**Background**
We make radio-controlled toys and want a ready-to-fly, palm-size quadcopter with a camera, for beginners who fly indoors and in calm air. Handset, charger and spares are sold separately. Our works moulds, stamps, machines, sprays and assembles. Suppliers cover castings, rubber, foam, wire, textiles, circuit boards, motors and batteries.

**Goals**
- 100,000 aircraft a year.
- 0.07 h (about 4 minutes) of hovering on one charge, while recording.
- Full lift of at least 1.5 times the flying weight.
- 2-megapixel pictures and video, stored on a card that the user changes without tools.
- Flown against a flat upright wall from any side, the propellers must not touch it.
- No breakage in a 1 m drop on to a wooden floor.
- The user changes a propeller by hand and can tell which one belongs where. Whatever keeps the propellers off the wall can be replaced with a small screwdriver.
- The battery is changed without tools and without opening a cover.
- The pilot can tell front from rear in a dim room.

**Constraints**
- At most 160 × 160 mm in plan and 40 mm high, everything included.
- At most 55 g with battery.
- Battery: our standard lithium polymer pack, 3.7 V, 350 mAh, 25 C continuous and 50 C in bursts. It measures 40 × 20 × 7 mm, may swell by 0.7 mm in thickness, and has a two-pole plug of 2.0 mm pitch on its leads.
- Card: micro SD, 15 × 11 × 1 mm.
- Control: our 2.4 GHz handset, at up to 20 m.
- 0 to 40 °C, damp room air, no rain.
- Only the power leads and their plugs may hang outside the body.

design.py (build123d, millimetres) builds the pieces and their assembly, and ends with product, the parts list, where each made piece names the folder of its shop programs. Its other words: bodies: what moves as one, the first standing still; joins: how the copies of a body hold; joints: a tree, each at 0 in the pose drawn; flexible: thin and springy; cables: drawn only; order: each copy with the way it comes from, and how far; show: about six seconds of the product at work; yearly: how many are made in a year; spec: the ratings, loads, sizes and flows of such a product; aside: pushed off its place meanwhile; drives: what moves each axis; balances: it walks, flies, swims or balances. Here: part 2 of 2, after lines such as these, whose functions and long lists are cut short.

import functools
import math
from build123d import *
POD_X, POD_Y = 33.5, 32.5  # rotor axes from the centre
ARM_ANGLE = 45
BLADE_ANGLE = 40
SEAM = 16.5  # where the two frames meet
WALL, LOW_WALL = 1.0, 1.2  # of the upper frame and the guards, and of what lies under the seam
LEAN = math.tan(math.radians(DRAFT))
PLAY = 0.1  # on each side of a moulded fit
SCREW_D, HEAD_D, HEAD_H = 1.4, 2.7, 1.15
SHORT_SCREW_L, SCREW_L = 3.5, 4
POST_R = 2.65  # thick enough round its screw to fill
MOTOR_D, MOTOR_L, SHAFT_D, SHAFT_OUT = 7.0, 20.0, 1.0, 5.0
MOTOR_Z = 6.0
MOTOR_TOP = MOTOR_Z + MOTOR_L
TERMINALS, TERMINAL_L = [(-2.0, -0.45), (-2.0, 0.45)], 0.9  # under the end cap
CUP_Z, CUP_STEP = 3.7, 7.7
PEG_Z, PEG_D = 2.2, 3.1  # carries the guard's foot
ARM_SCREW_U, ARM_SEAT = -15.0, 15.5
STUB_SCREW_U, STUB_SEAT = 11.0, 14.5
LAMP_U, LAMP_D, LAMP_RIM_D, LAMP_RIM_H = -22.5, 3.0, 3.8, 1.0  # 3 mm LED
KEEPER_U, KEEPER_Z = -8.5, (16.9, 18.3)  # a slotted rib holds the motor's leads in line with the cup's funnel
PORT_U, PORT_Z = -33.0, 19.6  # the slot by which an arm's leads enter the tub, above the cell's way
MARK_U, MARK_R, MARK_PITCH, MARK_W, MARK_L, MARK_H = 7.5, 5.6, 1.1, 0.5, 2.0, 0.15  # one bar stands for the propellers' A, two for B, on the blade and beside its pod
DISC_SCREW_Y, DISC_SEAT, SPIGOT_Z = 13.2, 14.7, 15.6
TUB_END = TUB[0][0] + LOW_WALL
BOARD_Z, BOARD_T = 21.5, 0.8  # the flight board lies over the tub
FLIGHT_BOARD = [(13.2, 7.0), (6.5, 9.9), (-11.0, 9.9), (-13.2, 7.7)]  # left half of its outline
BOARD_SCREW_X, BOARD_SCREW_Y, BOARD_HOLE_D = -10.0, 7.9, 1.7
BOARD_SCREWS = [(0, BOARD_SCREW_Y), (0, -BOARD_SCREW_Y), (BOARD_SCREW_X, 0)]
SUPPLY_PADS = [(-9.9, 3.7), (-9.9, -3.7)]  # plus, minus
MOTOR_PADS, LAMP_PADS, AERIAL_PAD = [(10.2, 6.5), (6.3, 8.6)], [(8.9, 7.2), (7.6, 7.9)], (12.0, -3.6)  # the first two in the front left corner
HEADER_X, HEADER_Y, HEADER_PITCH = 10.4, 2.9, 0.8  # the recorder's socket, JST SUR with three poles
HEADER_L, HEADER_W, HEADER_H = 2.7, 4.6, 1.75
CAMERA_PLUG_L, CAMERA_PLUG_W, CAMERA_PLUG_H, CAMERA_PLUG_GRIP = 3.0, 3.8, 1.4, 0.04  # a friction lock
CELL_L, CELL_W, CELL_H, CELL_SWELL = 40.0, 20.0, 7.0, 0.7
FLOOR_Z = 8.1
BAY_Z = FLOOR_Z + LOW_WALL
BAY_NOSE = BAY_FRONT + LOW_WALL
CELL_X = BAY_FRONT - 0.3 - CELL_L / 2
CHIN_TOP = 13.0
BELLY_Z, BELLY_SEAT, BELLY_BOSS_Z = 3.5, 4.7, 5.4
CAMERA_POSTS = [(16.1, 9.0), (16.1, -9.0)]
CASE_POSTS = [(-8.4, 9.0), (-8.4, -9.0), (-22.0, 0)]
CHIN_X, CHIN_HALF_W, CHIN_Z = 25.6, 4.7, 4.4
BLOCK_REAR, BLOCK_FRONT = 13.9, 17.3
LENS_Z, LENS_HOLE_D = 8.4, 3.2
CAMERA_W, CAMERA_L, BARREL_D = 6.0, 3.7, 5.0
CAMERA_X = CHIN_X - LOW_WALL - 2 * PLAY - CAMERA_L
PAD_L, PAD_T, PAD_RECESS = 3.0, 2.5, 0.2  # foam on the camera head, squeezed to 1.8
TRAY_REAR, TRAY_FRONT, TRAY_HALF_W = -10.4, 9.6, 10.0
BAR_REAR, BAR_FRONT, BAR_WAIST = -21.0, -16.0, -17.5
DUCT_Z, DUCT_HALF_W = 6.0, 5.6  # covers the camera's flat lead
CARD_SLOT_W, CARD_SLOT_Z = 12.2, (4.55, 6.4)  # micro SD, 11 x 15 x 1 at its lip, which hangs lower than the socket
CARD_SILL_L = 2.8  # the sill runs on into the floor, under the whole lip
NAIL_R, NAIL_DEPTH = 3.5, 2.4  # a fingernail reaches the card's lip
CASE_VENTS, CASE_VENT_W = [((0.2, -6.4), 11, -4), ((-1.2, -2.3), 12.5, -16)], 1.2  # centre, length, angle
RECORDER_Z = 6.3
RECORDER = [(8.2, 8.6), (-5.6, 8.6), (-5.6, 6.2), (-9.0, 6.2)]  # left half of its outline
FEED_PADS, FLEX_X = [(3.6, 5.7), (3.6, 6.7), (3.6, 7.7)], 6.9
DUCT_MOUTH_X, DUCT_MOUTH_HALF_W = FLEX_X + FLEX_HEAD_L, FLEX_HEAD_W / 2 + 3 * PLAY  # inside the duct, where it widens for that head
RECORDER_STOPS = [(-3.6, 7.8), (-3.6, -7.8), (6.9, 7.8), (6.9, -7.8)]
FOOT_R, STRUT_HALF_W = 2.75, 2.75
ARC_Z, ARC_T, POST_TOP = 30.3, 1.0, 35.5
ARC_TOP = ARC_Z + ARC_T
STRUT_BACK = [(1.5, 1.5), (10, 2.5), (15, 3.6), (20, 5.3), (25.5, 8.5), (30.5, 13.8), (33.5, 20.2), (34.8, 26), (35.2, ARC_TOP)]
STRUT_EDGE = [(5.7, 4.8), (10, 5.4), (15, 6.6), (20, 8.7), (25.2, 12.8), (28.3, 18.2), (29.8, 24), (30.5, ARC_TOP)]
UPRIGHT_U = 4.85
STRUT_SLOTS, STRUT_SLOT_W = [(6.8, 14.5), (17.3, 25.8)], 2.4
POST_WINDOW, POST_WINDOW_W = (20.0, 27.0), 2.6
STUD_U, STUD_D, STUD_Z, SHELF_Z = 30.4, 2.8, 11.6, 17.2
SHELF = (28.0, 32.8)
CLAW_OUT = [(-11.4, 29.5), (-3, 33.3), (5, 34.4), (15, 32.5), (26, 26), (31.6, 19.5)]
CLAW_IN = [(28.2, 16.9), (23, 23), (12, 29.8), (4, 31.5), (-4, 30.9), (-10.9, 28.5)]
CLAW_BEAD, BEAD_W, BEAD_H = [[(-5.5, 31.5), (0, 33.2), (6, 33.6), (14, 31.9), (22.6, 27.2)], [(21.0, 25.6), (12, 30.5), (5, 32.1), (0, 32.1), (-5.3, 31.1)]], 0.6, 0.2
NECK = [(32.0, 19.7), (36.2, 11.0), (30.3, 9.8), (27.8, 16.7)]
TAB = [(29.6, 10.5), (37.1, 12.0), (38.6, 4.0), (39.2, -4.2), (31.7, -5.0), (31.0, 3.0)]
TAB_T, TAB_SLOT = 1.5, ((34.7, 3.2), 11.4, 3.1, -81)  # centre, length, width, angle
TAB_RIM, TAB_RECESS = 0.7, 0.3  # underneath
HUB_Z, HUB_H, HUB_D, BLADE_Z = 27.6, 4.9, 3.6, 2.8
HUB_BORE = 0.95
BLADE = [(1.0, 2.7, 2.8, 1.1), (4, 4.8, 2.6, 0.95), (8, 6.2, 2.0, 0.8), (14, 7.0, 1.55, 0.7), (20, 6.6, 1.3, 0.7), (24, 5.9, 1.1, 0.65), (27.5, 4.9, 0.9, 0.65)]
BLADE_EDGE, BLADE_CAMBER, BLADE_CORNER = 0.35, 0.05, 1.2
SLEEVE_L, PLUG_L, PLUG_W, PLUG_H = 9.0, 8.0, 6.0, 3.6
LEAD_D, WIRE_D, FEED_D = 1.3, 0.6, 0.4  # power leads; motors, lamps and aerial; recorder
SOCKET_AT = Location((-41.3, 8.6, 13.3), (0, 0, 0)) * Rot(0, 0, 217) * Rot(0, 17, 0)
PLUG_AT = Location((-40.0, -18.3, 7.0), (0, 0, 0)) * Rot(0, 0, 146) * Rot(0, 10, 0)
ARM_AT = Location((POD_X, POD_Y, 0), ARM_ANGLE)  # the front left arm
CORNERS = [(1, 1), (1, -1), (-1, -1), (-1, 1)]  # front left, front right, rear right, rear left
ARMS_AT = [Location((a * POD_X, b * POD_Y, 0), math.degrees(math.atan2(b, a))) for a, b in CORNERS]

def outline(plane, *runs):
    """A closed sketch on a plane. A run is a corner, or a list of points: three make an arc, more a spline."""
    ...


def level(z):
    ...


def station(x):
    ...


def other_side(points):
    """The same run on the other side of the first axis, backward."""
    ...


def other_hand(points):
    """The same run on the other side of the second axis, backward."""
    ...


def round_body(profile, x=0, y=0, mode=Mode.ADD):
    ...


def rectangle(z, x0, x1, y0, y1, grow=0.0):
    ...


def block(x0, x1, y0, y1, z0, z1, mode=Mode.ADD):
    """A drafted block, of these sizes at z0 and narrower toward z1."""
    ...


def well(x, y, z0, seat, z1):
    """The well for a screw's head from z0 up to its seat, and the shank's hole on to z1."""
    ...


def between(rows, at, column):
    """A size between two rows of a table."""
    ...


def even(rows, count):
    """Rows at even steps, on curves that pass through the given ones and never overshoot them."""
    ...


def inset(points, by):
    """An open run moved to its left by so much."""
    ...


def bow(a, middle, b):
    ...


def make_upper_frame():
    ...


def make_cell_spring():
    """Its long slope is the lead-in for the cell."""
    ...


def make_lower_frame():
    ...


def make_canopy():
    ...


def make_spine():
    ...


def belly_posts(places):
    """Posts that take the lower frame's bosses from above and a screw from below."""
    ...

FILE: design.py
def chin_section(x):
    half = CHIN_HALF_W
    return outline(station(x), (half, CHIN_TOP), (-half, CHIN_TOP), (0.15 - half, CHIN_Z + 0.3), (0.45 - half, CHIN_Z), [(-3, CHIN_Z), (0, BELLY_Z + 0.1), (3, CHIN_Z)], (half - 0.45, CHIN_Z), (half - 0.15, CHIN_Z + 0.3))


@functools.cache
def make_camera_housing():
    (x, y), _ = CAMERA_POSTS
    seat = LENS_Z - CAMERA_W / 2
    with BuildPart() as housing:
        extrude(chin_section(BLOCK_REAR + 1), CHIN_X + 1 - BLOCK_REAR, dir=(1, 0, 0))
        block(BAY_NOSE + 0.2, CHIN_X, -10, 10, CHIN_TOP, BELLY_Z - 1, Mode.INTERSECT)
        block(BLOCK_REAR, BLOCK_FRONT, -y, y, FLOOR_Z, BELLY_Z)
        block(BLOCK_FRONT - 0.5, BAY_NOSE + 1, -CHIN_HALF_W + 0.1, CHIN_HALF_W - 0.1, FLOOR_Z, CHIN_Z)
        inner = CHIN_HALF_W - LOW_WALL
        block(BLOCK_REAR + LOW_WALL, CHIN_X - LOW_WALL, -inner, inner, CHIN_TOP, seat, Mode.SUBTRACT)
        block(BLOCK_REAR + LOW_WALL, BLOCK_FRONT - LOW_WALL + 0.1, POST_R - y, y - POST_R, FLOOR_Z, BELLY_Z + LOW_WALL, Mode.SUBTRACT)
        belly_posts(CAMERA_POSTS)
        # The camera head drops in between two cheeks and a rib, with its barrel on a saddle
        block(CAMERA_X + CAMERA_L - 1, CHIN_X - LOW_WALL / 2, -1, 1, seat - 0.1, LENS_Z - BARREL_D / 2)
        block(CAMERA_X - 1, CAMERA_X - PLAY, -inner - 0.2, inner + 0.2, seat - 0.1, seat + 1)
        for side in (1, -1):
            a, b = side * (CAMERA_W / 2 + PLAY), side * (inner + 0.1)
            extrude(outline(station(CAMERA_X + 0.4), (a, seat - 0.1), (a + side * 0.05, LENS_Z + 1), (b, LENS_Z + 2.5), (b, seat - 0.1)), 1.0, dir=(1, 0, 0))
        # A notch takes the end of the recorder case's duct
        block(BLOCK_REAR - 1, BLOCK_REAR + LOW_WALL + 0.2, -DUCT_HALF_W - PLAY, DUCT_HALF_W + PLAY, DUCT_Z, FLOOR_Z, Mode.SUBTRACT)
        revolve(lens_hole(), Axis((0, 0, LENS_Z), (1, 0, 0)), mode=Mode.SUBTRACT)
    return housing.part


def lens_hole():
    r = LENS_HOLE_D / 2
    return outline(level(LENS_Z), (CHIN_X - LOW_WALL - 0.3, 0), (CHIN_X - LOW_WALL - 0.3, r - 0.25), (CHIN_X + 0.1, r + 0.15), (CHIN_X + 0.1, 0))


def bar_plan(z, less=0.0):
    side = [(BAR_WAIST - less, 0), (BAR_FRONT - less, TRAY_HALF_W - less), (BAR_REAR + less, TRAY_HALF_W - less)]
    return outline(level(z), *side, *other_side(side[1:]))


@functools.cache
def make_recorder_case():
    depth = FLOOR_Z - BELLY_Z
    with BuildPart() as case:
        block(TRAY_REAR, TRAY_FRONT, -TRAY_HALF_W, TRAY_HALF_W, FLOOR_Z, BELLY_Z)
        loft([bar_plan(BELLY_Z, LEAN * depth), bar_plan(FLOOR_Z)], ruled=True)
        chamfer(case.edges().group_by(Axis.Z)[0], 0.3)
        block(BAR_WAIST - 0.5, TRAY_REAR + 0.5, -2, 2, FLOOR_Z - 1.2, FLOOR_Z)
        block(TRAY_FRONT - 0.5, BLOCK_REAR + LOW_WALL, -DUCT_HALF_W, DUCT_HALF_W, DUCT_Z, FLOOR_Z)
        block(TRAY_FRONT - 0.5, DUCT_MOUTH_X + LOW_WALL, -DUCT_MOUTH_HALF_W - LOW_WALL, DUCT_MOUTH_HALF_W + LOW_WALL, DUCT_Z, FLOOR_Z)
        block(TRAY_REAR + LOW_WALL, TRAY_FRONT - LOW_WALL, LOW_WALL - TRAY_HALF_W, TRAY_HALF_W - LOW_WALL, FLOOR_Z, BELLY_Z + LOW_WALL, Mode.SUBTRACT)
        loft([bar_plan(BELLY_Z + LOW_WALL, LOW_WALL + LEAN * depth), bar_plan(FLOOR_Z, LOW_WALL)], ruled=True, mode=Mode.SUBTRACT)
        block(TRAY_FRONT - LOW_WALL - 0.5, BLOCK_REAR + 2, LOW_WALL - DUCT_HALF_W, DUCT_HALF_W - LOW_WALL, DUCT_Z + LOW_WALL, FLOOR_Z, Mode.SUBTRACT)
        block(TRAY_FRONT - LOW_WALL - 0.5, DUCT_MOUTH_X, -DUCT_MOUTH_HALF_W, DUCT_MOUTH_HALF_W, DUCT_Z + LOW_WALL, FLOOR_Z, Mode.SUBTRACT)
        belly_posts(CASE_POSTS)
        # Ledges under the recorder board, clear of the card
        for x, y in RECORDER_STOPS:
            if y < 0 or x > CARD_SLOT_W / 2:
                block(x - 0.5, x + 0.5, *sorted((y - math.copysign(0.6, y), math.copysign(TRAY_HALF_W - 0.5, y))), BELLY_Z + 0.5, RECORDER_Z)
        block(TRAY_REAR + 0.5, TRAY_REAR + 2.4, -0.5, 0.5, BELLY_Z + 0.5, RECORDER_Z)
        # The card's notch with its sill, and two vents in the floor
        block(-CARD_SLOT_W / 2, CARD_SLOT_W / 2, TRAY_HALF_W - LOW_WALL - 0.2, TRAY_HALF_W + 1, FLOOR_Z, CARD_SLOT_Z[0], Mode.SUBTRACT)
        block(RECORDER[1][0], CARD_SLOT_W / 2 - PLAY, TRAY_HALF_W - CARD_SILL_L, TRAY_HALF_W, BELLY_Z + LOW_WALL, CARD_SLOT_Z[0], Mode.SUBTRACT)
        with BuildSketch(level(BELLY_Z)):
            for centre, length, angle in CASE_VENTS:
                with Locations(centre):
                    SlotOverall(length, CASE_VENT_W, rotation=angle)
            with Locations((0, TRAY_HALF_W - NAIL_DEPTH + NAIL_R)):
                Circle(NAIL_R)
        extrude(amount=LOW_WALL + 0.3, mode=Mode.SUBTRACT)
    return case.part


# ---- Guards ----
def strut_width(wall=0.0):
    """End view of the channel, which opens upward by the draft; with a wall, its inside."""
    low, wide = STRUT_HALF_W - wall, STRUT_HALF_W + LEAN * ARC_TOP - wall
    top = wide + (1 if wall else -1) * LEAN * (POST_TOP + 1 - ARC_TOP) * 0.6
    side = [(low, 0), (wide, ARC_TOP), (top, POST_TOP + 1)]
    return outline(station(-5), *side, *other_hand(side))


@functools.cache
def channel_room(wall=WALL):
    """The inside of the strut's channel, from the upright at the cup to the post's top, round the shelf."""
    back = inset(STRUT_BACK, wall)
    with BuildPart() as room:
        extrude(outline(Plane.XZ, back, (back[-1][0] + 0.06, POST_TOP + 1), (back[0][0], POST_TOP + 1)), 5, both=True)
        extrude(strut_width(wall), 45, dir=(1, 0, 0), mode=Mode.INTERSECT)
        block(-5, UPRIGHT_U + wall + 0.05, -5, 5, 0, CUP_STEP, Mode.SUBTRACT)
        block(SHELF[0] - 0.2, 40, -5, 5, 7, SHELF_Z + wall, Mode.SUBTRACT)
    return room.part


@functools.cache
def make_guard():
    """For the front left and rear right pods; u runs along x."""
    (back, _), (edge, _) = STRUT_BACK[-1], STRUT_EDGE[-1]
    plan = lambda z: level(z).rotated((0, 0, -ARM_ANGLE))
    with BuildPart() as guard:
        # The strut and its post
        top = [(back - 0.06, POST_TOP), (edge + 1.6, POST_TOP), (edge + 0.1, POST_TOP - 1.6)]
        heel = [(STRUT_EDGE[0][0], CUP_STEP - PLAY), (UPRIGHT_U, CUP_STEP - PLAY), (UPRIGHT_U - 0.07, CUP_Z - PLAY), (STRUT_BACK[0][0], CUP_Z - PLAY)]
        extrude(outline(Plane.XZ, STRUT_BACK, *top, STRUT_EDGE[::-1], *heel), 5, both=True)
        extrude(strut_width(), 45, dir=(1, 0, 0), mode=Mode.INTERSECT)
        # The arc: claw, neck and slotted tab
        (x0, y0), (x1, y1) = CLAW_IN[-1], CLAW_OUT[0]
        extrude(outline(plan(ARC_Z), CLAW_OUT, *NECK, CLAW_IN, [(x0, y0), ((x0 + x1) / 2 - 0.45, (y0 + y1) / 2 - 0.25), (x1, y1)]), ARC_T, dir=(0, 0, 1))
        extrude(outline(plan(ARC_TOP), *CLAW_BEAD), BEAD_H, dir=(0, 0, 1))
        for edge_run in (NECK[:2], NECK[2:]):
            extrude(outline(plan(ARC_TOP), *edge_run, *inset(edge_run, -BEAD_W)[::-1]), BEAD_H, dir=(0, 0, 1))
        with BuildSketch(plan(ARC_Z + (ARC_T - TAB_T) / 2)) as tab:
            add(outline(Plane.XY, TAB[0], TAB[1:4], [*TAB[4:], TAB[0]]))
            fillet(tab.vertices(), 1.1)
        extrude(amount=TAB_T)
        with BuildSketch(plan(ARC_Z + (ARC_T - TAB_T) / 2)):
            add(tab.sketch_local)
            offset(amount=-TAB_RIM)
        extrude(amount=TAB_RECESS, mode=Mode.SUBTRACT)
        centre, length, width, angle = TAB_SLOT
        with BuildSketch(plan(ARC_Z - 1)):
            with Locations(centre):
                RectangleRounded(length, width, 1.1, rotation=angle)
        extrude(amount=3, mode=Mode.SUBTRACT)
        add(channel_room(), mode=Mode.SUBTRACT)
        # Slots in the web, the post's window, and a shelf for the brace's stud
        with BuildSketch():
            for u0, u1 in STRUT_SLOTS:
                with Locations(((u0 + u1) / 2, 0)):
                    SlotOverall(u1 - u0, STRUT_SLOT_W)
        extrude(amount=SHELF_Z, mode=Mode.SUBTRACT)
        block(edge, back + 2, -POST_WINDOW_W / 2, POST_WINDOW_W / 2, *POST_WINDOW, Mode.SUBTRACT)
        half = STRUT_HALF_W - WALL + 0.2
        block(SHELF[0] - 0.5, back, -half - 0.1, half + 0.1, 8, SHELF_Z, Mode.SUBTRACT)
        block(STUD_U, SHELF[1], -half - 0.5, half + 0.5, SHELF_Z, SHELF_Z + WALL)
        r = STUD_D / 2 + PLAY
        round_body([(r, SHELF_Z), (r, SHELF_Z + WALL - 0.2), (r + 0.15, SHELF_Z + WALL), (r + 0.18, POST_WINDOW[0])], STUD_U, 0, Mode.SUBTRACT)
        # The foot fits on the cup's peg
        round_body([(FOOT_R - 0.4, 0), (FOOT_R - 0.06, 0.35), (FOOT_R, CUP_Z)])
        round_body([(PEG_D / 2 + PLAY, PEG_Z), (PEG_D / 2 + PLAY + 0.02, CUP_Z - 0.3), (PEG_D / 2 + PLAY + 0.25, CUP_Z)], mode=Mode.SUBTRACT)
        well(0, 0, 0, PEG_Z - 0.9, PEG_Z)
    return guard.part


@functools.cache
def make_mirrored_guard():
    """For the front right and rear left pods."""
    with BuildPart() as guard:
        add(make_guard())
        mirror(about=Plane.XZ, mode=Mode.REPLACE)
    return guard.part


# ---- Propellers ----
def blade_line(chord, rise):
    """Trailing edge, crown and leading edge of a blade's middle line, for a rotor that turns anticlockwise."""
    return (-chord / 2, BLADE_Z - rise / 2), (0, BLADE_Z + BLADE_CAMBER * chord), (chord / 2, BLADE_Z + rise / 2)


def blade_section(r, chord, rise, thick):
    line, edge = blade_line(chord, rise), BLADE_EDGE * thick / BLADE[-1][3]
    back, face = ([Vector(r, y, z + side * t / 2) for (y, z), t in zip(line, (edge, thick, edge))] for side in (1, -1))
    return Face(Wire([bow(*back), Edge.make_line(back[-1], face[-1]), bow(*face[::-1]), Edge.make_line(face[0], back[0])]))


def blade_mark(r):
    """The section of a bar across the blade's back."""
    chord, rise, thick = (between(BLADE, r, k) for k in (1, 2, 3))
    y, z = MARK_L / 2, blade_line(chord, rise)[1][1] + thick / 2
    ends = [(side * y, z + side * y * rise / chord) for side in (-1, 1)]
    return outline(station(r), *[(a, b - thick / 2) for a, b in ends], *[(a, b + MARK_H) for a, b in reversed(ends)])


def marked_propeller(marks):
    """Turns anticlockwise, seen from above."""
    tip, chord, *_ = BLADE[-1]
    with BuildPart() as blade:
        loft([blade_section(*row) for row in even(BLADE, 9)])
        c = BLADE_CORNER
        corner = [(tip - 2 * c, chord / 2 + 0.7), (tip - 0.7 * c, chord / 2 + 0.05), (tip - 0.15, chord / 2 - c)]
        extrude(outline(Plane.XY, (0, 6), (tip - 2 * c, 6), corner, [corner[-1], (tip - 0.02, 0), other_side(corner)[0]], other_side(corner), (tip - 2 * c, -6), (0, -6)), HUB_H, dir=(0, 0, 1), mode=Mode.INTERSECT)
    with BuildPart() as propeller:
        r = HUB_D / 2
        round_body([(r - 0.1, 0), (r, 0.1), (r, HUB_H - 0.2), (r - 0.2, HUB_H), (0.6, HUB_H), (0.45, HUB_H + 0.2)])
        with PolarLocations(0, 2):
            add(blade.part)
        bore = HUB_BORE / 2
        round_body([(bore + 0.3, 0), (bore, 0.3), (bore, MOTOR_TOP + SHAFT_OUT - HUB_Z)], mode=Mode.SUBTRACT)
        for k in range(marks):
            extrude(blade_mark(MARK_R + k * MARK_PITCH), MARK_W / 2, both=True)
    return propeller.part


@functools.cache
def make_propeller_b():
    """Turns anticlockwise, seen from above."""
    with BuildPart() as propeller:
        add(marked_propeller(2))
    return propeller.part


@functools.cache
def make_propeller_a():
    """Turns clockwise, seen from above."""
    with BuildPart() as propeller:
        add(marked_propeller(1))
        mirror(about=Plane.XZ, mode=Mode.REPLACE)
    return propeller.part


# ---- Boards ----
@functools.cache
def make_flight_board():
    with BuildPart() as board:
        with BuildSketch():
            Polygon(*FLIGHT_BOARD, *other_side(FLIGHT_BOARD), align=None)
            with Locations(*BOARD_SCREWS):
                Circle(BOARD_HOLE_D / 2, mode=Mode.SUBTRACT)
        extrude(amount=BOARD_T)
    return board.part


@functools.cache
def make_recorder_board():
    with BuildPart() as board:
        extrude(outline(Plane.XY, *RECORDER, *other_side(RECORDER)), BOARD_T, dir=(0, 0, 1))
    return board.part


# ---- Bought parts ----
def make_motor_stator():
    """Can, sleeve with its two bronze bushes, tubular magnet, and end cap with the brushes."""
    r, top, bore = MOTOR_D / 2, MOTOR_L, SHAFT_D / 2 + 0.02
    with BuildPart() as stator:
        section = [(0, 0), (r - 0.3, 0), (r, 0.3), (r, top - 0.3), (r - 0.3, top), (bore, top), (bore, top - 1.6), (0.9, top - 1.6), (0.9, 6.6), (bore, 6.6), (bore, 5.0),
                   (2.35, 5.0), (2.35, top - 2.2), (1.5, top - 2.2), (1.5, top - 0.5), (r - 0.45, top - 0.5), (r - 0.45, 1.2), (1.3, 1.2), (1.3, 0.8), (0, 0.8)]
        revolve(outline(Plane.XZ, *section), Axis.Z)
        with Locations((0, 0.97, 2.0), (0, -0.97, 2.0)):
            Box(6.0, 0.2, 0.7)
        with Locations(*[(u, w, -TERMINAL_L / 2) for u, w in TERMINALS]):
            Cylinder(0.3, TERMINAL_L)
    return stator.part


def make_motor_rotor():
    """Shaft, commutator and self-supporting coil."""
    r, tip = SHAFT_D / 2, MOTOR_L + SHAFT_OUT
    with BuildPart() as rotor:
        section = [(0, 0.8), (r, 1.0), (r, 1.3), (0.85, 1.3), (0.85, 3.3), (2.9, 3.3), (2.9, MOTOR_L - 1.2), (2.5, MOTOR_L - 1.2), (2.5, 4.4), (r, 4.4), (r, tip - 0.15), (r - 0.15, tip), (0, tip)]
        revolve(outline(Plane.XZ, *section), Axis.Z)
    return rotor.part


def make_screw(length):
    r = HEAD_D / 2
    with BuildPart() as screw:
        round_body([(0.15, -length), (SCREW_D / 2, 1.1 - length), (SCREW_D / 2, 0), (r, 0), (r, 0.65), (0.95, HEAD_H)])
        with Locations((0, 0, HEAD_H)):
            Box(1.5, 0.35, 1.2, mode=Mode.SUBTRACT)
            Box(0.35, 1.5, 1.2, mode=Mode.SUBTRACT)
    return screw.part


def make_lamp():
    r = LAMP_D / 2
    with BuildPart() as lamp:
        revolve(outline(Plane.XZ, (0, 0), (LAMP_RIM_D / 2, 0), (LAMP_RIM_D / 2, LAMP_RIM_H), (r, LAMP_RIM_H), [(r, 3.65), (r * 0.7, 3.65 + r * 0.7), (0, 3.65 + r)]), Axis.Z)
        with Locations((1.25, 0, -2), (-1.25, 0, -2)):
            Box(0.5, 0.5, 4)
    return lamp.part


def make_cell():
    with BuildPart() as cell:
        Box(CELL_L, CELL_W, CELL_H, align=(Align.CENTER, Align.CENTER, Align.MIN))
        fillet(cell.edges().filter_by(Axis.X), 1.5)
        fillet(cell.faces().filter_by(Axis.X).edges(), 0.5)
    return cell.part


def make_camera_pad():
    """As it is cut, hanging from its glued face."""
    with BuildPart() as pad:
        Box(PAD_L, CAMERA_W, PAD_T, align=(Align.MIN, Align.CENTER, Align.MAX))
    return pad.part


def make_camera():
    """Looks along +x."""
    with BuildPart() as camera:
        extrude(outline(Plane.YZ, *[(a * CAMERA_W / 2, b * CAMERA_W / 2) for a, b in CORNERS]), CAMERA_L - 1.5, dir=(1, 0, 0))
        revolve(outline(Plane.XY, (0, 0), (0, BARREL_D / 2), (CAMERA_L, BARREL_D / 2), (CAMERA_L, 1.2), [(CAMERA_L - 0.4, 0.9), (CAMERA_L - 0.17, 0.5), (CAMERA_L - 0.1, 0)]), Axis.X)
    return camera.part


def sleeve_section(x, width, height):
    with BuildSketch(station(x)) as section:
        RectangleRounded(width, height, min(height / 2 - 0.1, 0.9))
    return section.sketch


def make_sleeve():
    """Shrunk over a plug's back and its two leads."""
    with BuildPart() as sleeve:
        loft([sleeve_section(0, 3.6, 2.2), sleeve_section(3, 4.0, 2.4), sleeve_section(5.2, PLUG_W + 0.5, PLUG_H + 0.5), sleeve_section(SLEEVE_L, PLUG_W + 0.6, PLUG_H + 0.6)], ruled=True)
        extrude(sleeve_section(SLEEVE_L - 3, PLUG_W, PLUG_H), 3, mode=Mode.SUBTRACT)
    return sleeve.part


def make_plug():
    """51005: two sockets at 2.0 pitch, and a key along one side."""
    with BuildPart() as plug:
        extrude(sleeve_section(SLEEVE_L - 3, PLUG_W, PLUG_H), PLUG_L + 2)
        with Locations((SLEEVE_L + 4, 0, -PLUG_H / 2)):
            Box(6, 1.2, 1.0)
        with Locations((SLEEVE_L + PLUG_L - 3, 1, 0), (SLEEVE_L + PLUG_L - 3, -1, 0)):
            Box(4, 0.9, 0.9, mode=Mode.SUBTRACT)
        with Locations((SLEEVE_L + 3.5, 1, PLUG_H / 2), (SLEEVE_L + 3.5, -1, PLUG_H / 2)):
            Box(1.8, 1.0, 1.2, mode=Mode.SUBTRACT)
    return plug.part


def make_socket():
    """51006: two pins at 2.0 pitch in a shroud with a keyway."""
    mouth = SLEEVE_L + PLUG_L
    with BuildPart() as socket:
        extrude(sleeve_section(SLEEVE_L - 3, PLUG_W, PLUG_H), 3)
        extrude(sleeve_section(SLEEVE_L, PLUG_W + 2, PLUG_H + 2.2), PLUG_L)
        extrude(sleeve_section(mouth - 6, PLUG_W + 0.2, PLUG_H + 0.2), 6, mode=Mode.SUBTRACT)
        with Locations((mouth - 3, 0, -PLUG_H / 2)):
            Box(6, 1.4, 1.2, mode=Mode.SUBTRACT)
        with Locations((mouth - 4.2, 1, 0), (mouth - 4.2, -1, 0)):
            Box(3.6, 0.6, 0.6)
    return socket.part


def make_camera_plug(width=CAMERA_PLUG_W):
    """03SUR-32S: points to -x from its leads' face. A key along its back lets it in one way only."""
    with BuildPart() as plug:
        extrude(rectangle(0, -CAMERA_PLUG_L, 0, -width / 2, width / 2), CAMERA_PLUG_H - 0.25, dir=(0, 0, 1))
        extrude(rectangle(0, -CAMERA_PLUG_L, 0, -HEADER_PITCH, HEADER_PITCH), CAMERA_PLUG_H, dir=(0, 0, 1))
        chamfer(plug.edges().filter_by(Axis.Z).group_by(Axis.X)[0].filter_by(lambda edge: abs(edge.center().Y) > HEADER_PITCH + PLAY), 0.3)
    return plug.part


def make_camera_socket():
    """SM03B-SURS-TF: stands on the board, and opens toward +x."""
    with BuildPart() as socket:
        Box(HEADER_L, HEADER_W, HEADER_H, align=(Align.CENTER, Align.CENTER, Align.MIN))
        add(make_camera_plug(CAMERA_PLUG_W - CAMERA_PLUG_GRIP).moved(PLUGGED), mode=Mode.SUBTRACT)
    return socket.part


def from_below(x, y, z):
    return Location((x, y, z), (180, 0, 0))


HEADER_AT = Location((HEADER_X, HEADER_Y, BOARD_Z + BOARD_T))
PLUGGED = Location((HEADER_L / 2 + 1.2, 0, (HEADER_H - CAMERA_PLUG_H) / 2))  # the recorder's plug in its socket
ROTORS_AT = [Location((a * POD_X, b * POD_Y, 0), -a * b * BLADE_ANGLE) for a, b in CORNERS]
LAMPS_AT = [place * Location((LAMP_U, 0, SEAM), (0, 90, 0)) * Rot(0, 0, 90) for place in ARMS_AT]

if __name__ == "__main__":
    short_screw, screw = make_screw(SHORT_SCREW_L), make_screw(SCREW_L)
    stator, rotor, lamp, sleeve = make_motor_stator(), make_motor_rotor(), make_lamp(), make_sleeve()
    assembly = Compound(children=[
        Location() * make_upper_frame(),  # Upper frame-1
        Location() * make_lower_frame(),  # Lower frame-1
        Location() * make_canopy(),  # Canopy-1
        Location() * make_spine(),  # Spine-1
        Location() * make_camera_housing(),  # Camera housing-1
        Location() * make_recorder_case(),  # Recorder case-1
        *[place * make_guard() for place in ARMS_AT[0::2]],  # Guard A
        *[place * make_mirrored_guard() for place in ARMS_AT[1::2]],  # Guard B
        *[place * Pos(0, 0, HUB_Z) * make_propeller_a() for place in ROTORS_AT[0::2]],  # Propeller A
        *[place * Pos(0, 0, HUB_Z) * make_propeller_b() for place in ROTORS_AT[1::2]],  # Propeller B
        *[place * Pos(0, 0, MOTOR_Z) * stator for place in ARMS_AT],  # Motor stator
        *[place * Pos(0, 0, MOTOR_Z) * rotor for place in ROTORS_AT],  # Motor rotor
        Location((0, 0, BOARD_Z)) * make_flight_board(),  # Flight board-1
        Location((0, 0, RECORDER_Z)) * make_recorder_board(),  # Recorder board-1
        Location((CAMERA_X, 0, LENS_Z)) * make_camera(),  # Camera-1
        Location((CAMERA_X, 0, CHIN_TOP + PAD_RECESS)) * make_camera_pad(),  # Camera pad-1
        HEADER_AT * make_camera_socket(),  # Camera socket-1
        HEADER_AT * PLUGGED * make_camera_plug(),  # Camera plug-1
        *[place * lamp for place in LAMPS_AT[:2]],  # Blue LED
        *[place * lamp for place in LAMPS_AT[2:]],  # Red LED
        Location((CELL_X, 0, BAY_Z)) * make_cell(),  # Cell-1
        Location() * make_cell_spring(),  # Cell spring-1
        PLUG_AT * make_plug(),  # Cell plug-1
        PLUG_AT * sleeve,  # Plug sleeve-1
        SOCKET_AT * make_socket(),  # Power socket-1
        SOCKET_AT * sleeve,  # Socket sleeve-1
        *[Location((x, y, BOARD_Z + BOARD_T)) * short_screw for x, y in BOARD_SCREWS],  # Board screw
        *[place * from_below(ARM_SCREW_U, 0, ARM_SEAT) * screw for place in ARMS_AT],  # Frame screw
        *[from_below(0, y, DISC_SEAT) * screw for y in (DISC_SCREW_Y, -DISC_SCREW_Y)],  # Frame screw
        *[place * from_below(STUB_SCREW_U, 0, STUB_SEAT) * screw for place in ARMS_AT],  # Frame screw
        *[place * from_below(0, 0, PEG_Z - 0.9) * screw for place in ARMS_AT],  # Foot screw
        *[from_below(x, y, BELLY_SEAT) * short_screw for x, y in CAMERA_POSTS + CASE_POSTS],  # Belly screw
    ])


# ---- Leads: points of a route are (place, heading) ----
def lead(d, colour, route):
    return {"d": d, "finish": f"{colour} plastic", "through": [["frame", [round(v, 2) for v in at], [round(v, 2) for v in Vector(way).normalized()]] for at, way in route]}


def along_arm(a, b, pad, route):
    """From a hole in the flight board down into the tub and out along the arm a, b; the route is given as u, w, z."""
    route = [((ARM_AT * Pos(*at)).position, Vector(way).rotate(Axis.Z, ARM_ANGLE)) for at, way in route]
    hole, (first, way) = Vector(*pad, BOARD_Z), route[0]
    chord = (first - hole).normalized()
    route = [(hole, 2 * chord.dot(way) * chord - way), *route]  # it starts as an arc
    return [[(a * v.X, b * v.Y, v.Z) for v in point] for point in route]


def motor_route(w):
    """Through the port, past the lamp and the screw's boss, through the keeper, down the cup's swelling and under the can."""
    (u, gap), r = TERMINALS[1], WIRE_D / 2
    bend, under = 3.1 * WIRE_D, CUP_Z + LOW_WALL + r
    rise, bulge = u - r - bend, bend * (1 - math.sqrt(0.5))
    return [((PORT_U + 0.5, r * w, PORT_Z - 3 * r), (1, 0, 0)), ((-28, 1.7 * w, 17.9), (1, 0.4 * w, -0.25)), ((LAMP_U, 2.8 * w, 16.9), (1, 0, -0.05)), ((ARM_SCREW_U, 2.15 * w, 16.9), (1, -0.15 * w, 0.05)),
            ((KEEPER_U, r * w, KEEPER_Z[1] - WIRE_D), (1, 0, -0.1)), ((rise - 0.3, r * w, 13.5), (0.25, 0, -1)), ((rise, r * w, under + bend), (0, 0, -1)),
            ((rise + bulge, (r + gap) / 2 * w, under + bulge), (1, 0, -1)), ((u - r, gap * w, under), (1, 0, 0))]


def lamp_route(w):
    r = WIRE_D / 2
    return [((PORT_U + 0.5, r * w, PORT_Z - r), (1, 0, 0)), ((-28.5, 0.7 * w, 18.5), (1, 0.2 * w, -0.4)), ((LAMP_U - 2, 1.25 * w, SEAM + 0.55), (1, 0, -0.1))]


def feed_route(k):
    """From the plug round a loop of slack in the nose, down through its slot and back through the duct."""
    x, y, z = (HEADER_AT * PLUGGED * Pos(0, HEADER_PITCH * (k - 1), CAMERA_PLUG_H / 2)).position
    w, slot, low, (x1, y1) = 1.0 + 0.45 * k, BAY_NOSE + 1.1, FLOOR_Z - FEED_D + 0.1, FEED_PADS[k]
    return [((x, y, z), (1, 0, 0)), ((17, y, z - 0.4), (1, -0.1, -0.2)), ((23, w, 20.6), (1, 0, -0.55)), ((26, w, 17.6), (0, 0, -1)), ((24, w, 15.6), (-1, 0, 0)), ((slot + 1.8, w, 15.6), (-1, 0, 0)),
            ((slot, w, 13.8), (0, 0, -1)), ((slot, w, low + 1.8), (0, 0, -1)), ((slot - 1.8, w, low), (-1, 0, 0)), ((9, w + 1.9, low), (-1, 0.3, 0)), ((x1, y1, RECORDER_Z + BOARD_T + FEED_D / 2), (-1, 0.3, -0.05))]


def pair(route, side):
    """One of two leads that lie side by side along a route."""
    return [(Vector(at) + Vector(-way[1], way[0]).normalized() * side * (LEAD_D / 2 + 0.05), way) for at, way in route]


def mouth(place):
    return place.position, tuple(place.x_axis.direction)

def supply_route(k):
    """Back under the board, through the tub's slots, on either side of the canopy's rear hook, and out under the tail."""
    (x, y), side, z = SUPPLY_PADS[k], 1 - 2 * k, BOARD_Z - LEAD_D / 2
    inside = [((x, y, z), (-1, 0, 0)), ((-TUB_END, y, z), (-1, 0, -0.1)), ((-17.6, y, 19.2), (-1, 0.1, -0.4))]
    return inside + pair([((-25, 3.6 - 1.6 * k, 17.9), (-1, 0.5 + 0.3 * k, -0.1)), ((-31.4, 7.1, 17.1), (-0.88, 0.55, -0.15)), ((-37.2, 9.7, 15.1), (-0.93, 0.1, -0.36)), mouth(SOCKET_AT)], -side)


CELL_ROUTE = [((CELL_X - CELL_L / 2, -7.5, 14), (-1, -0.2, 0)), ((-28, -11.3, 12.7), (-0.55, -0.8, -0.25)), ((-31.2, -17.2, 10.3), (-0.55, -0.75, -0.3)), ((-35.8, -19.7, 8.2), (-1, 0, -0.35)), mouth(PLUG_AT)]
AERIAL_ROUTE = [((*AERIAL_PAD, BOARD_Z + BOARD_T + WIRE_D / 2), (1, 0, 0)), ((17, -4.2, 22.3), (1, -0.15, -0.25)), ((23, -4.6, 18.6), (1, 0.1, -1)),
                ((28, 0, 15.2), (0, 1, -0.1)), ((22, 5.4, 14.7), (-1, 0.4, 0))]  # a quarter wave, laid round the nose
FLEX_ROUTE = [((CAMERA_X, 0, 7.35), (-1, 0, 0)), ((10, 0, 7.35), (-1, 0, 0)), ((FLEX_X, 0, RECORDER_Z + BOARD_T + 0.1), (-1, 0, 0))]

ROTORS = ["front left", "front right", "rear right", "rear left"]
PROPELLERS = ["Propeller A-1", "Propeller B-1", "Propeller A-2", "Propeller B-2"]
GUARDS = ["Guard A-1", "Guard B-1", "Guard A-2", "Guard B-2"]
UP, DOWN = [0, 0, 1], [0, 0, -1]


def copies(name, first, last):
    return [f"{name}-{k}" for k in range(first, last + 1)]


def spin(*degrees):
    """Rotors 1 and 3 turn clockwise, 2 and 4 the other way."""
    return {name: -a * b * angle for name, (a, b), angle in zip(ROTORS, CORNERS, degrees)}


BLACK, SMOKED = "#26262a plastic", "#2e2523 translucent plastic"
MOTOR = "coreless brushed motor 7 x 20, 3.7 V 2 A, 45000 rpm"
product = {
    "name": "I Drone camera quadcopter",
    "yearly": 100000,
    "pieces": {
        "Upper frame": {"folder": "upper_frame", "material": "ABS", "finish": BLACK},
        "Lower frame": {"folder": "lower_frame", "material": "ABS", "finish": SMOKED},
        "Canopy": {"folder": "canopy", "material": "ABS", "finish": "#626164 paint"},
        "Spine": {"folder": "spine", "material": "ABS", "finish": BLACK},
        "Camera housing": {"folder": "camera_housing", "material": "ABS", "finish": SMOKED},
        "Recorder case": {"folder": "recorder_case", "material": "ABS", "finish": SMOKED},
        "Guard A": {"folder": "guard_a", "material": "ABS", "finish": BLACK},
        "Guard B": {"folder": "guard_b", "material": "ABS", "finish": BLACK},
        "Cell spring": {"folder": "cell_spring", "material": "acetal (POM)", "finish": "black plastic", "flexible": True},
        "Propeller A": {"folder": "propeller_a", "material": "PA6", "finish": "#3c3c44 plastic"},
        "Propeller B": {"folder": "propeller_b", "material": "PA6", "finish": "#3c3c44 plastic"},
        "Flight board": {"folder": "flight_board", "material": "FR4", "finish": "green plastic"},
        "Recorder board": {"folder": "recorder_board", "material": "FR4", "finish": "green plastic"},
        "Motor stator": {"bought": MOTOR, "finish": "nickel", "material": "steel", "grams": 2.6},
        "Motor rotor": {"bought": MOTOR, "finish": "steel", "material": "copper", "grams": 0.5},  # a copper coil on a steel shaft
        "Camera": {"bought": "camera module 2 MP, OV2640, 6 x 6, with flat lead of 24 ways", "finish": "black plastic", "grams": 0.3},
        "Blue LED": {"bought": "LED 3", "finish": "blue plastic"},
        "Red LED": {"bought": "LED 3", "finish": "red plastic"},
        "Cell": {"bought": "lithium polymer cell 3.7 V 350 mAh, 25 C and 50 C in bursts, 40 x 20 x 7 with its protection circuit", "finish": "#1f3029 plastic", "grams": 10.6},
        "Camera pad": {"bought": "self-adhesive foam pad 6 x 3 x 2.5", "material": "foam", "finish": "black rubber", "grams": 0.01},
        "Camera socket": {"bought": "socket JST SM03B-SURS-TF, three poles, 0.5 A", "finish": "white plastic", "grams": 0.04},  # drawn without its pins
        "Camera plug": {"bought": "plug JST 03SUR-32S, three poles, on its leads", "finish": "white plastic", "grams": 0.03},
        # Each plug is bought on its leads, sleeve and all; the crimped contacts are drawn as part of the housing
        "Cell plug": {"bought": "plug 51005, two poles, with shrink sleeve", "finish": "white plastic", "grams": 0.3},
        "Plug sleeve": {"bought": "plug 51005, two poles, with shrink sleeve", "finish": "black rubber", "grams": 0.1},
        "Power socket": {"bought": "socket 51006, two poles, with shrink sleeve", "finish": "white plastic", "grams": 0.3},
        "Socket sleeve": {"bought": "socket 51006, two poles, with shrink sleeve", "finish": "black rubber", "grams": 0.1},
        **{name: {"bought": "TAPPING 1.4x4"} for name in ("Frame screw", "Foot screw")},
        **{name: {"bought": "TAPPING 1.4x3.5"} for name in ("Board screw", "Belly screw")},
    },
    "bodies": {"frame": ["Upper frame-1", "Lower frame-1"], **{f"{name} rotor": [f"Motor rotor-{k}", PROPELLERS[k - 1]] for k, name in enumerate(ROTORS, 1)}},
    "joins": [
        # The collar's ring keeps a can from turning; the prongs' hooks and the cup's boss take the thrust and the landing
        *[[stator, "Upper frame-1", "press"] for stator in copies("Motor stator", 1, 4)],
        *[[propeller, rotor, "press"] for propeller, rotor in zip(PROPELLERS, copies("Motor rotor", 1, 4))],
        ["Spine-1", "Canopy-1", "glue"],  # solvent cement on the pegs, whose sockets are masked from the paint
        ["Camera pad-1", "Lower frame-1", "glue"],
        ["Camera socket-1", "Flight board-1", "solder"],
        ["Camera plug-1", "Camera socket-1", "press"],
        ["Canopy-1", "Upper frame-1", "snap"],
        ["Cell spring-1", "Upper frame-1", "press"],  # the flight board then clamps it on its seat
        ["Cell-1", "Lower frame-1", "snap"],  # the first rib is the catch, and the cell's spring gives
    ],
    "joints": [{"name": name, "type": "hinge", "on": "frame", "moves": f"{name} rotor", "at": [a * POD_X, b * POD_Y, MOTOR_TOP], "axis": UP} for name, (a, b) in zip(ROTORS, CORNERS)],
    # Direct drive. A hover asks 18000 rpm and 0.66 mN m; at 3.7 V a rotor reaches 26400 rpm and lifts 26 g with 1.9 A; it stalls at 3.5 mN m
    "drives": [{"joint": name, "by": [f"Motor stator-{k}", f"Motor rotor-{k}"], "rated": 0.0008, "peak": 0.0025, "speed": 158000} for k, name in enumerate(ROTORS, 1)],
    "balances": True,
    # Rails: VBAT, 3.7 V, from the cell through the plug and socket: 8 A at full throttle, and 13.2 A for under 0.1 s with all four drives at their peak.
    #   The cell gives 8.75 A (25 C) and 17.5 A in bursts (50 C); its cut-out is for short circuits, and opens at 20 A.
    #   +3V0, 40 mA, from U4 for the controller, the six-axis sensor and the radio, which all sit on the flight board;
    #   on the recorder board, which takes 350 mA at most: +3V0, 270 mA, from its U2 (rated 500) for the processor and the card, +2V8 (U3) and +1V2 (U4) for the camera.
    # Motors 1 to 4, 1.9 A each at full throttle: low-side switches Q1 to Q4, which bear a stalled motor's 4.5 A, with flywheel diodes;
    #   red and blue leads to those that turn clockwise, white and black to the others.
    #   The controller reads each motor's current across its shunt, R14 to R17, and trims the pulses to 3.2 A, which is the drive's peak;
    #   a motor that stays over 2.5 A for 0.3 s is blocked, and all four are stopped.
    # Lamps: each through its resistor, switched together by Q5, on a pair of leads. Recorder: VBAT, ground and shutter on three leads with a keyed plug. Camera: its flat lead.
    # There is no stop button, brake or encoder: the handset's throttle or a lost link opens Q1 to Q4, and the plug cuts everything.
    "cables": [
        *[lead(LEAD_D, colour, supply_route(k)) for k, colour in enumerate(("red", "black"))],
        *[lead(LEAD_D, colour, pair(CELL_ROUTE, side)) for side, colour in ((1, "red"), (-1, "black"))],
        *[lead(WIRE_D, colour, along_arm(a, b, pad, motor_route(w))) for a, b in CORNERS for pad, w, colour in zip(MOTOR_PADS, (-1, 1), ("red", "blue") if a == b else ("white", "black"))],
        *[lead(WIRE_D, colour, along_arm(a, b, pad, lamp_route(w))) for a, b in CORNERS for pad, w, colour in zip(LAMP_PADS, (-1, 1), ("red", "black"))],
        *[lead(FEED_D, colour, feed_route(k)) for k, colour in enumerate(("red", "black", "yellow"))],
        lead(0.2, "orange", FLEX_ROUTE),
        lead(WIRE_D, "white", AERIAL_ROUTE),
    ],
    "order": [
        {"put": ["Upper frame-1"]},
        *[{"put": [f"Motor stator-{k}", f"Motor rotor-{k}"], "from": DOWN, "travel": 20} for k in range(1, 5)],
        # The leads of motors and lamps are pressed into the keepers and ports, with their ends up in the tub
        {"put": copies("Blue LED", 1, 2) + copies("Red LED", 1, 2), "from": DOWN, "travel": 20},
        {"put": ["Lower frame-1"], "from": DOWN, "travel": 20},
        {"put": copies("Frame screw", 1, 10), "from": DOWN, "travel": 20},
        {"put": ["Camera pad-1"], "from": DOWN, "travel": 15},
        # Recorder, camera and plug come wired and tested; the plug goes up through the nose's slot ahead of them
        {"group": "camera unit", "steps": [{"put": ["Camera housing-1"]}, {"put": ["Recorder case-1"], "from": UP, "travel": 10}, {"put": ["Recorder board-1", "Camera-1"], "from": UP, "travel": 10}]},
        {"put": ["@camera unit"], "from": DOWN, "travel": 15},
        {"put": copies("Belly screw", 1, 5), "from": DOWN, "travel": 15},
        {"put": ["Cell spring-1"], "from": UP, "travel": 10},
        # The power socket comes soldered to the flight board by its leads. Those of motors and lamps go up through the board's holes, and are soldered from above
        {"put": ["Power socket-1", "Socket sleeve-1"], "from": UP, "travel": 25},
        {"group": "board", "steps": [{"put": ["Flight board-1"]}, {"put": ["Camera socket-1"], "from": UP, "travel": 5}]},
        {"put": ["@board"], "from": UP, "travel": 20},
        {"put": copies("Board screw", 1, 3), "from": UP, "travel": 20},
        {"put": ["Camera plug-1"], "from": [1, 0, 0], "travel": 5},
        {"put": GUARDS, "from": DOWN, "travel": 40},
        {"put": copies("Foot screw", 1, 4), "from": DOWN, "travel": 10},
        {"group": "top", "steps": [{"put": ["Canopy-1"]}, {"put": ["Spine-1"], "from": UP, "travel": 10}]},
        {"put": ["@top"], "from": UP, "travel": 25},
        {"put": PROPELLERS, "from": UP, "travel": 12},
        {"put": ["Cell-1"], "from": [-1, 0, 0], "travel": 50, "aside": {"Power socket-1": [0, 0, 12], "Socket sleeve-1": [0, 0, 12]}},  # the hand lifts the socket on its leads
        {"put": ["Cell plug-1", "Plug sleeve-1"], "from": [-1, 0, 0], "travel": 40},
    ],
    "show": [
        {"light": True, "seconds": 0.5},
        {"move": spin(360, 360, 360, 360), "seconds": 1},
        {"move": spin(1800, 1800, 1800, 1800), "seconds": 1.5, "steady": True},
        {"move": spin(2520, 2520, 3060, 3060), "seconds": 1, "steady": True},
        {"move": spin(3780, 3240, 4320, 3780), "seconds": 1, "steady": True},
        {"move": spin(4320, 3780, 4860, 4320), "seconds": 1},
    ],
    "spec": {"size": [145, 135, 35], "grams": 48, "volts": 3.7, "run_hours": 0.07},
}
